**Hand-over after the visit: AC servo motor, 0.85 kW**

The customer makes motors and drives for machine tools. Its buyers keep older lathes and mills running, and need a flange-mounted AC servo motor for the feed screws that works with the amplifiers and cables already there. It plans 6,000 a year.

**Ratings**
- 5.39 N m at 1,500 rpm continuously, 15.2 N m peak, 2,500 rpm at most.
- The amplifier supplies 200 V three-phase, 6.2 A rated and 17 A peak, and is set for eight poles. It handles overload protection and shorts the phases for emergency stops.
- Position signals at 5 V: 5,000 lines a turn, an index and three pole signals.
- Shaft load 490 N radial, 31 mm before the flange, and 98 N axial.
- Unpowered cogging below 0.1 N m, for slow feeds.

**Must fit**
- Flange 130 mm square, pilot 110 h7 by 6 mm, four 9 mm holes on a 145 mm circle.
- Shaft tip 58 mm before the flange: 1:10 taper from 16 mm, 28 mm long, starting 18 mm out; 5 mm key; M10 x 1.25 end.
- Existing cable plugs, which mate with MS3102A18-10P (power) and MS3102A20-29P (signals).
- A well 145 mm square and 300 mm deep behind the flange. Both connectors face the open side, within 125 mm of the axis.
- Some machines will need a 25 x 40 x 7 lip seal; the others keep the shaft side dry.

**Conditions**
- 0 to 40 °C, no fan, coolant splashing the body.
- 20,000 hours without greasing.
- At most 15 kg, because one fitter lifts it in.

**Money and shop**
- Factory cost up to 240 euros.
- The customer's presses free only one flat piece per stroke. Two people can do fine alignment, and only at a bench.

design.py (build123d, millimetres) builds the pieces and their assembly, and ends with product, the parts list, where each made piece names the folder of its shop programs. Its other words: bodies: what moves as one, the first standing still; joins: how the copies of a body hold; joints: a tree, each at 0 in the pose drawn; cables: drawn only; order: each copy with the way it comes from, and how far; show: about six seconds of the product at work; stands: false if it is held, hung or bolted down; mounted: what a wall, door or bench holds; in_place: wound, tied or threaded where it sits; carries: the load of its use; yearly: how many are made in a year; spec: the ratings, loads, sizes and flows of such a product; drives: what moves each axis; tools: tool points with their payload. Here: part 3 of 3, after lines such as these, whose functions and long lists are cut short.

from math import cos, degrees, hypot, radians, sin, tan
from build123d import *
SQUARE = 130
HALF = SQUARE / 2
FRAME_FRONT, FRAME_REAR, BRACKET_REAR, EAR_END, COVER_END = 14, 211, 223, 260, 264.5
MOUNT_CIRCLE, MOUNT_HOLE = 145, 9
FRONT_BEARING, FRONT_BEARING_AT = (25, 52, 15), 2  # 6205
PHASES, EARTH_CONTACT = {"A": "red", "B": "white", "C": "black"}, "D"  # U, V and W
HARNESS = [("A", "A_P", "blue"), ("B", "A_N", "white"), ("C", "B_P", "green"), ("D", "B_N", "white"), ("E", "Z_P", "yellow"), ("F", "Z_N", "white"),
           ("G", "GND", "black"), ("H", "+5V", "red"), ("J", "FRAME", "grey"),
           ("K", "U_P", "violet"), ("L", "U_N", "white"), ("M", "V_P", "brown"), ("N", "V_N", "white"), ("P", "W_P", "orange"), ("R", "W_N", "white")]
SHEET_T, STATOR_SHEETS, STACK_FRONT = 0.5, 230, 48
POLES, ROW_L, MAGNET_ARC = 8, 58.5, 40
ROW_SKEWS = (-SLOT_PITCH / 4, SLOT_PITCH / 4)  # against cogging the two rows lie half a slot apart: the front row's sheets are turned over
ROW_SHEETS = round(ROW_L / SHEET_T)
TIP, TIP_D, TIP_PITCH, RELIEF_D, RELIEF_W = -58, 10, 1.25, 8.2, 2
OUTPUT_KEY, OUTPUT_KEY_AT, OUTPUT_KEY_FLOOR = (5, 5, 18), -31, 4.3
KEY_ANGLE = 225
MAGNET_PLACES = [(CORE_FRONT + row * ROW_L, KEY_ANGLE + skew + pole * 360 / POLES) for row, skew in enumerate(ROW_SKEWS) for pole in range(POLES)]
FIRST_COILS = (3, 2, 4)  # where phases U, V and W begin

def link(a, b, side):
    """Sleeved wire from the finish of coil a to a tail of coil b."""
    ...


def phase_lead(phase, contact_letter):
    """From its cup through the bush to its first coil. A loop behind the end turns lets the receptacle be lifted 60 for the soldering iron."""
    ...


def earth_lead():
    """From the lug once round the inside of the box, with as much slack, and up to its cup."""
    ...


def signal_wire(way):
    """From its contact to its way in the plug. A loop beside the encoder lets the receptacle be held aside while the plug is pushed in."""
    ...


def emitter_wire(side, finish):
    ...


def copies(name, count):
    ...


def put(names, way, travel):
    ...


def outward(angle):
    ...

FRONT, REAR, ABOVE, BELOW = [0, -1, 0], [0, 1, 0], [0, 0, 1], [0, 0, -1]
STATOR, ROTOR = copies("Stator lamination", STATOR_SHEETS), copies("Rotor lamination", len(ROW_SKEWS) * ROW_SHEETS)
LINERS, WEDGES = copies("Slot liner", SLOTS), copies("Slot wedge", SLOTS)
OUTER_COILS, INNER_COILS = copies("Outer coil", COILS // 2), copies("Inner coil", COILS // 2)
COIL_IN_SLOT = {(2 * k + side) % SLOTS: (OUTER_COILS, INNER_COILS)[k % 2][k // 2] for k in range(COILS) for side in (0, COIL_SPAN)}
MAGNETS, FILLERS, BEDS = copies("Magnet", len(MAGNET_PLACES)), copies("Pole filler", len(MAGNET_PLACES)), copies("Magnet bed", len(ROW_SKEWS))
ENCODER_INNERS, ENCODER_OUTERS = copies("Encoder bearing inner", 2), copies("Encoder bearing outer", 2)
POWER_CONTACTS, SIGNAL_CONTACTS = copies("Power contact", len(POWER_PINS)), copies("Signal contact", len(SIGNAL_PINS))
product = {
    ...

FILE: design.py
    # Every screw but the earth screw and the cover screw on the toothed washer goes in with a locking sealant, which also shuts the holes that pass the gaskets; no join names it
    "joins": [
        *[[a, b, "weld"] for a, b in zip(STATOR, STATOR[1:])],  # TIG, along the grooves in the stack's back
        *[[sheet, "Frame-1", "press"] for sheet in STATOR],  # the frame is heated and shrunk on; the retaining compound in this seat has no join of its own
        *[[name, STATOR[STATOR_SHEETS // 2], "glue"] for name in LINERS],  # dipping varnish bonds the wound stator throughout; one partner is named for each piece
        *[[name, COIL_IN_SLOT[k], "glue"] for k, name in enumerate(WEDGES)],
        *[[name, COIL_IN_SLOT[k], "glue"] for k, name in enumerate(LINERS)],
        *[[name, "Outer coil-1", "glue"] for name in copies("End turn binding", 2)],
        *[[a, b, "glue"] for a, b in zip(ROTOR, ROTOR[1:])],  # bonding varnish
        [ROTOR[ROW_SHEETS], "Shaft-1", "glue"],  # retaining compound along the whole seat takes the key's play; the middle sheet is named
        *[[bed, ROTOR[row * ROW_SHEETS + ROW_SHEETS // 2], "glue"] for row, bed in enumerate(BEDS)],  # it wets all sheets of its row; the middle one is named
        *[[name, BEDS[k // POLES], "glue"] for k, name in enumerate(MAGNETS)],
        *[[a, b, "glue"] for a, b in zip(FILLERS, MAGNETS)],  # the resin also fills the gaps at the magnets' ends
        ["Rotor band-1", "Magnet-9", "glue"],  # cured onto all magnets
        *[[name, "Shaft-1", "press"] for name in ("Output key-1", "Core key-1", "Balance plate-1", "Balance plate-2", "Front bearing inner-1", "Rear bearing inner-1")],
        ["Front dowel-1", "Front bracket-1", "press"], ["Rear dowel-1", "Rear bracket-1", "press"], ["Guide pin-1", "Frame-1", "press"],  # m6 in reamed holes, drawn at size
        ["Lead bush-1", "Frame-1", "press"],
        *[[name, "Encoder hub-1", "press"] for name in ENCODER_INNERS], *[[name, "Encoder housing-1", "glue"] for name in ENCODER_OUTERS],
        ["Encoder disc-1", "Encoder hub-1", "glue"], ["Encoder mask-1", "Encoder housing-1", "glue"], ["Emitter-1", "Encoder housing-1", "glue"],
        ["Detector-1", "Encoder board-1", "solder"], ["Board socket-1", "Encoder board-1", "solder"],
        *[[name, "Power insert-1", "press"] for name in ("Power receptacle-1", *POWER_CONTACTS)],  # the receptacles come so
        *[[name, "Signal insert-1", "press"] for name in ("Signal receptacle-1", *SIGNAL_CONTACTS)],
        ["Harness plug-1", "Board socket-1", "press"],  # held by its friction lock and its contacts, and pulled by hand
        ["Rating plate-1", "Frame-1", "glue"], ["Hot surface sign-1", "Frame-1", "glue"],
    ],
    "joints": [{"name": "shaft", "type": "hinge", "on": "stator", "moves": "rotor", "at": [0, FRONT_BEARING_AT + FRONT_BEARING[2] / 2, HALF], "axis": FRONT}],
    # With the magnets at 100 C, 172 turns a phase link 0.66 mWb: 0.96 N m/A, so 5.9 N m at 6.2 A and 16.3 N m at 17 A.
    "drives": [{"joint": "shaft", "by": ["Inner coil-1", "Magnet-9"], "rated": 5.39, "peak": 15.2, "speed": 2500 * 6, "brake": False}],
    "tools": [{"on": "Shaft-1", "at": [0, OUTPUT_KEY_AT, HALF], "payload_kg": 50}],
    "carries": [{"on": ["Shaft-1"], "newtons": 490}],
    # Power: 200 V, three phases from the amplifier, 6.2 A rated and 17 A peak; contacts A, B and C feed U, V and W by 1.25 mm2 leads.
    # Each phase is four coils in series, and the last three meet in the star point. Contact D earths the frame at the lug inside the box.
    # Signal: 5 V, 0.25 A from the amplifier on contacts H and G, frame on J; RS-422 pairs carry A, B and index back on A to F, and the pole signals on K to R.
    # The board feeds the emitter with 23 mA; its trimmers are set before the cover goes on.
    # Fuses, overload protection, dynamic brake and stop contactor are the amplifier's; there is no brake or fan.
    "cables": [
        *[phase_lead(phase, letter) for phase, letter in enumerate(PHASES)],
        earth_lead(),
        *[link(k + step, k + step + 3, -1) for k in FIRST_COILS for step in (0, 3, 6)],
        *[link(k + 9, k + 10, 1) for k in sorted(FIRST_COILS)[:2]],
        *[signal_wire(way) for way in range(len(HARNESS))],
        emitter_wire(-1, "red plastic"), emitter_wire(1, "black plastic"),  # anode to the series resistor, cathode to 0 V
    ],
    "order": [
        {"group": "wound stator", "steps": [
            {"put": STATOR[:1]}, *[put(sheet, REAR, 1) for sheet in STATOR[1:]],
            put(LINERS, REAR, 130),
            {"put": OUTER_COILS, "in_place": "wound"}, {"put": INNER_COILS, "in_place": "wound"},  # wound on a former and drawn in through the slots' mouths
            put(WEDGES, REAR, 150),
            {"put": copies("End turn binding", 2), "in_place": "wound"}]},  # with phase paper between the tiers, and lacing that ties the leads down
        {"group": "framed stator", "steps": [
            {"put": ["Frame-1"]}, put("Guide pin-1", BELOW, 15), put("@wound stator", REAR, 200), put("Lead bush-1", ABOVE, 15),
            put("Toothed washer-1", ABOVE, 10), put("Earth lug-1", ABOVE, 10), put("Earth washer-1", ABOVE, 10), put("Earth screw-1", ABOVE, 20),
            put("Box gasket-1", ABOVE, 10), put("Connector box-1", ABOVE, 15), put("Power gasket-1", ABOVE, 10),
            # The leads are soldered above the box; their slack is then drawn back from the open rear and laced to the end turns
            put(["Power receptacle-1", "Power insert-1", *POWER_CONTACTS], ABOVE, 20), put(copies("Power washer", 4), ABOVE, 30), put(copies("Power screw", 4), ABOVE, 55)]},
        {"group": "rotor core", "steps": [{"put": ROTOR[:1]}, *[put(sheet, REAR, 1) for sheet in ROTOR[1:]]]},
        {"group": "rotor", "steps": [
            {"put": ["Shaft-1"]}, put("Core key-1", outward(KEY_ANGLE), 15), put("Balance plate-1", FRONT, 115),
            put("@rotor core", REAR, 205), put("Balance plate-2", REAR, 90),
            *[{"put": [bed], "in_place": "poured"} for bed in BEDS],  # spread on the turning core
            *[put(name, outward(angle), 15) for name, (_, angle) in zip(MAGNETS, MAGNET_PLACES)],
            *[{"put": FILLERS[row * POLES:(row + 1) * POLES], "in_place": "poured"} for row in range(len(ROW_SKEWS))],
            {"put": ["Rotor band-1"], "in_place": "wound"},
            put("Bearing plate-1", FRONT, 90), put(["Front bearing inner-1", "Front bearing outer-1"], FRONT, 85), put("Circlip-1", FRONT, 70),
            put(["Rear bearing inner-1", "Rear bearing outer-1"], REAR, 45)]},
        {"group": "rear end", "steps": [{"put": ["Rear bracket-1"]}, put("Rear dowel-1", REAR, 25), put("Rear O-ring-1", FRONT, 15), put("Wave washer-1", FRONT, 25)]},
        {"group": "board", "steps": [{"put": ["Encoder board-1"]}, put("Detector-1", FRONT, 10), put("Board socket-1", REAR, 10)]},
        {"group": "encoder", "steps": [
            {"put": ["Encoder housing-1"]}, put("Emitter-1", REAR, 20), put([ENCODER_INNERS[0], ENCODER_OUTERS[0]], FRONT, 20),
            put("Encoder hub-1", REAR, 30),  # a sleeve backs each inner ring while it is pressed, so that the balls take no force
            put("Encoder wave washer-1", FRONT, 15), put([ENCODER_INNERS[1], ENCODER_OUTERS[1]], FRONT, 15), put("Snap ring-1", FRONT, 10),
            put("Encoder disc-1", REAR, 10),  # centred on its track to 0.005 under a microscope, the hub turning in its bearings, before the glue sets
            put("Encoder mask-1", REAR, 10),  # laid on a film as thick as the gap, and turned within its pocket's play until no moire shows
            put("Plate spring-1", REAR, 20), put(copies("Ear screw", 2), REAR, 25), put("@board", REAR, 15), put(copies("Board screw", 3), REAR, 20)]},
        {"put": ["Front bracket-1"]}, put("Front dowel-1", REAR, 15), put("Front O-ring-1", REAR, 15),
        put("@rotor", REAR, 90), put(copies("Plate screw", 3), FRONT, 30),  # the plate's lobes are still open from behind, and are turned to the screws
        put("@framed stator", REAR, 240), put("@rear end", REAR, 50), put(copies("Tie bolt", 4), FRONT, 225),
        # Nibs, key, flat and set screw bring the pole tracks within the slots' reach of the magnets; they are trimmed against the generated voltage
        put("@encoder", REAR, 35), put("Set screw-1", outward(KEY_ANGLE), 70), put(copies("Housing washer", 2), REAR, 25), put(copies("Housing screw", 2), REAR, 35),
        put("Cover gasket-1", REAR, 40), put("Encoder cover-1", REAR, 45), put("Cover washer-1", REAR, 10), put(copies("Cover screw", 4), REAR, 55), put("Signal gasket-1", ABOVE, 10),
        # The harness comes soldered to its receptacle; its plug goes straight in through the hole of the shut cover
        put("Harness plug-1", ABOVE, 45), put(["Signal receptacle-1", "Signal insert-1", *SIGNAL_CONTACTS], ABOVE, 20), put(copies("Signal screw", 4), ABOVE, 35),
        put("Output key-1", outward(KEY_ANGLE), 15), put("Rating plate-1", ABOVE, 10), put("Hot surface sign-1", ABOVE, 10),
    ],
    "show": [{"move": {"shaft": 90}, "seconds": 0.7}, {"move": {"shaft": 180}, "seconds": 0.7}, {"move": {"shaft": 1080}, "seconds": 2.6, "steady": True}, {"move": {"shaft": 0}, "seconds": 2}],
    "stands": False,
    "mounted": ["Front bracket-1"],
    "spec": {
        "size": [SQUARE, COVER_END - TIP, HALF + 109], "grams": 13000, "volts": 200, "watts": 850,
        "mates": [["Front bracket-1", f"PCD {MOUNT_CIRCLE}"], ["Shaft-1", f"M{TIP_D}x{TIP_PITCH}"]],
        "loads": [{"joint": "shaft", "newton_metres": 15.2}, {"on": "Shaft-1", "newtons": 490, "way": [0, 0, -1], "at": [0, OUTPUT_KEY_AT, HALF]},
                  {"on": "Shaft-1", "newtons": 98, "way": REAR, "at": [0, TIP, HALF]}],
    },
}
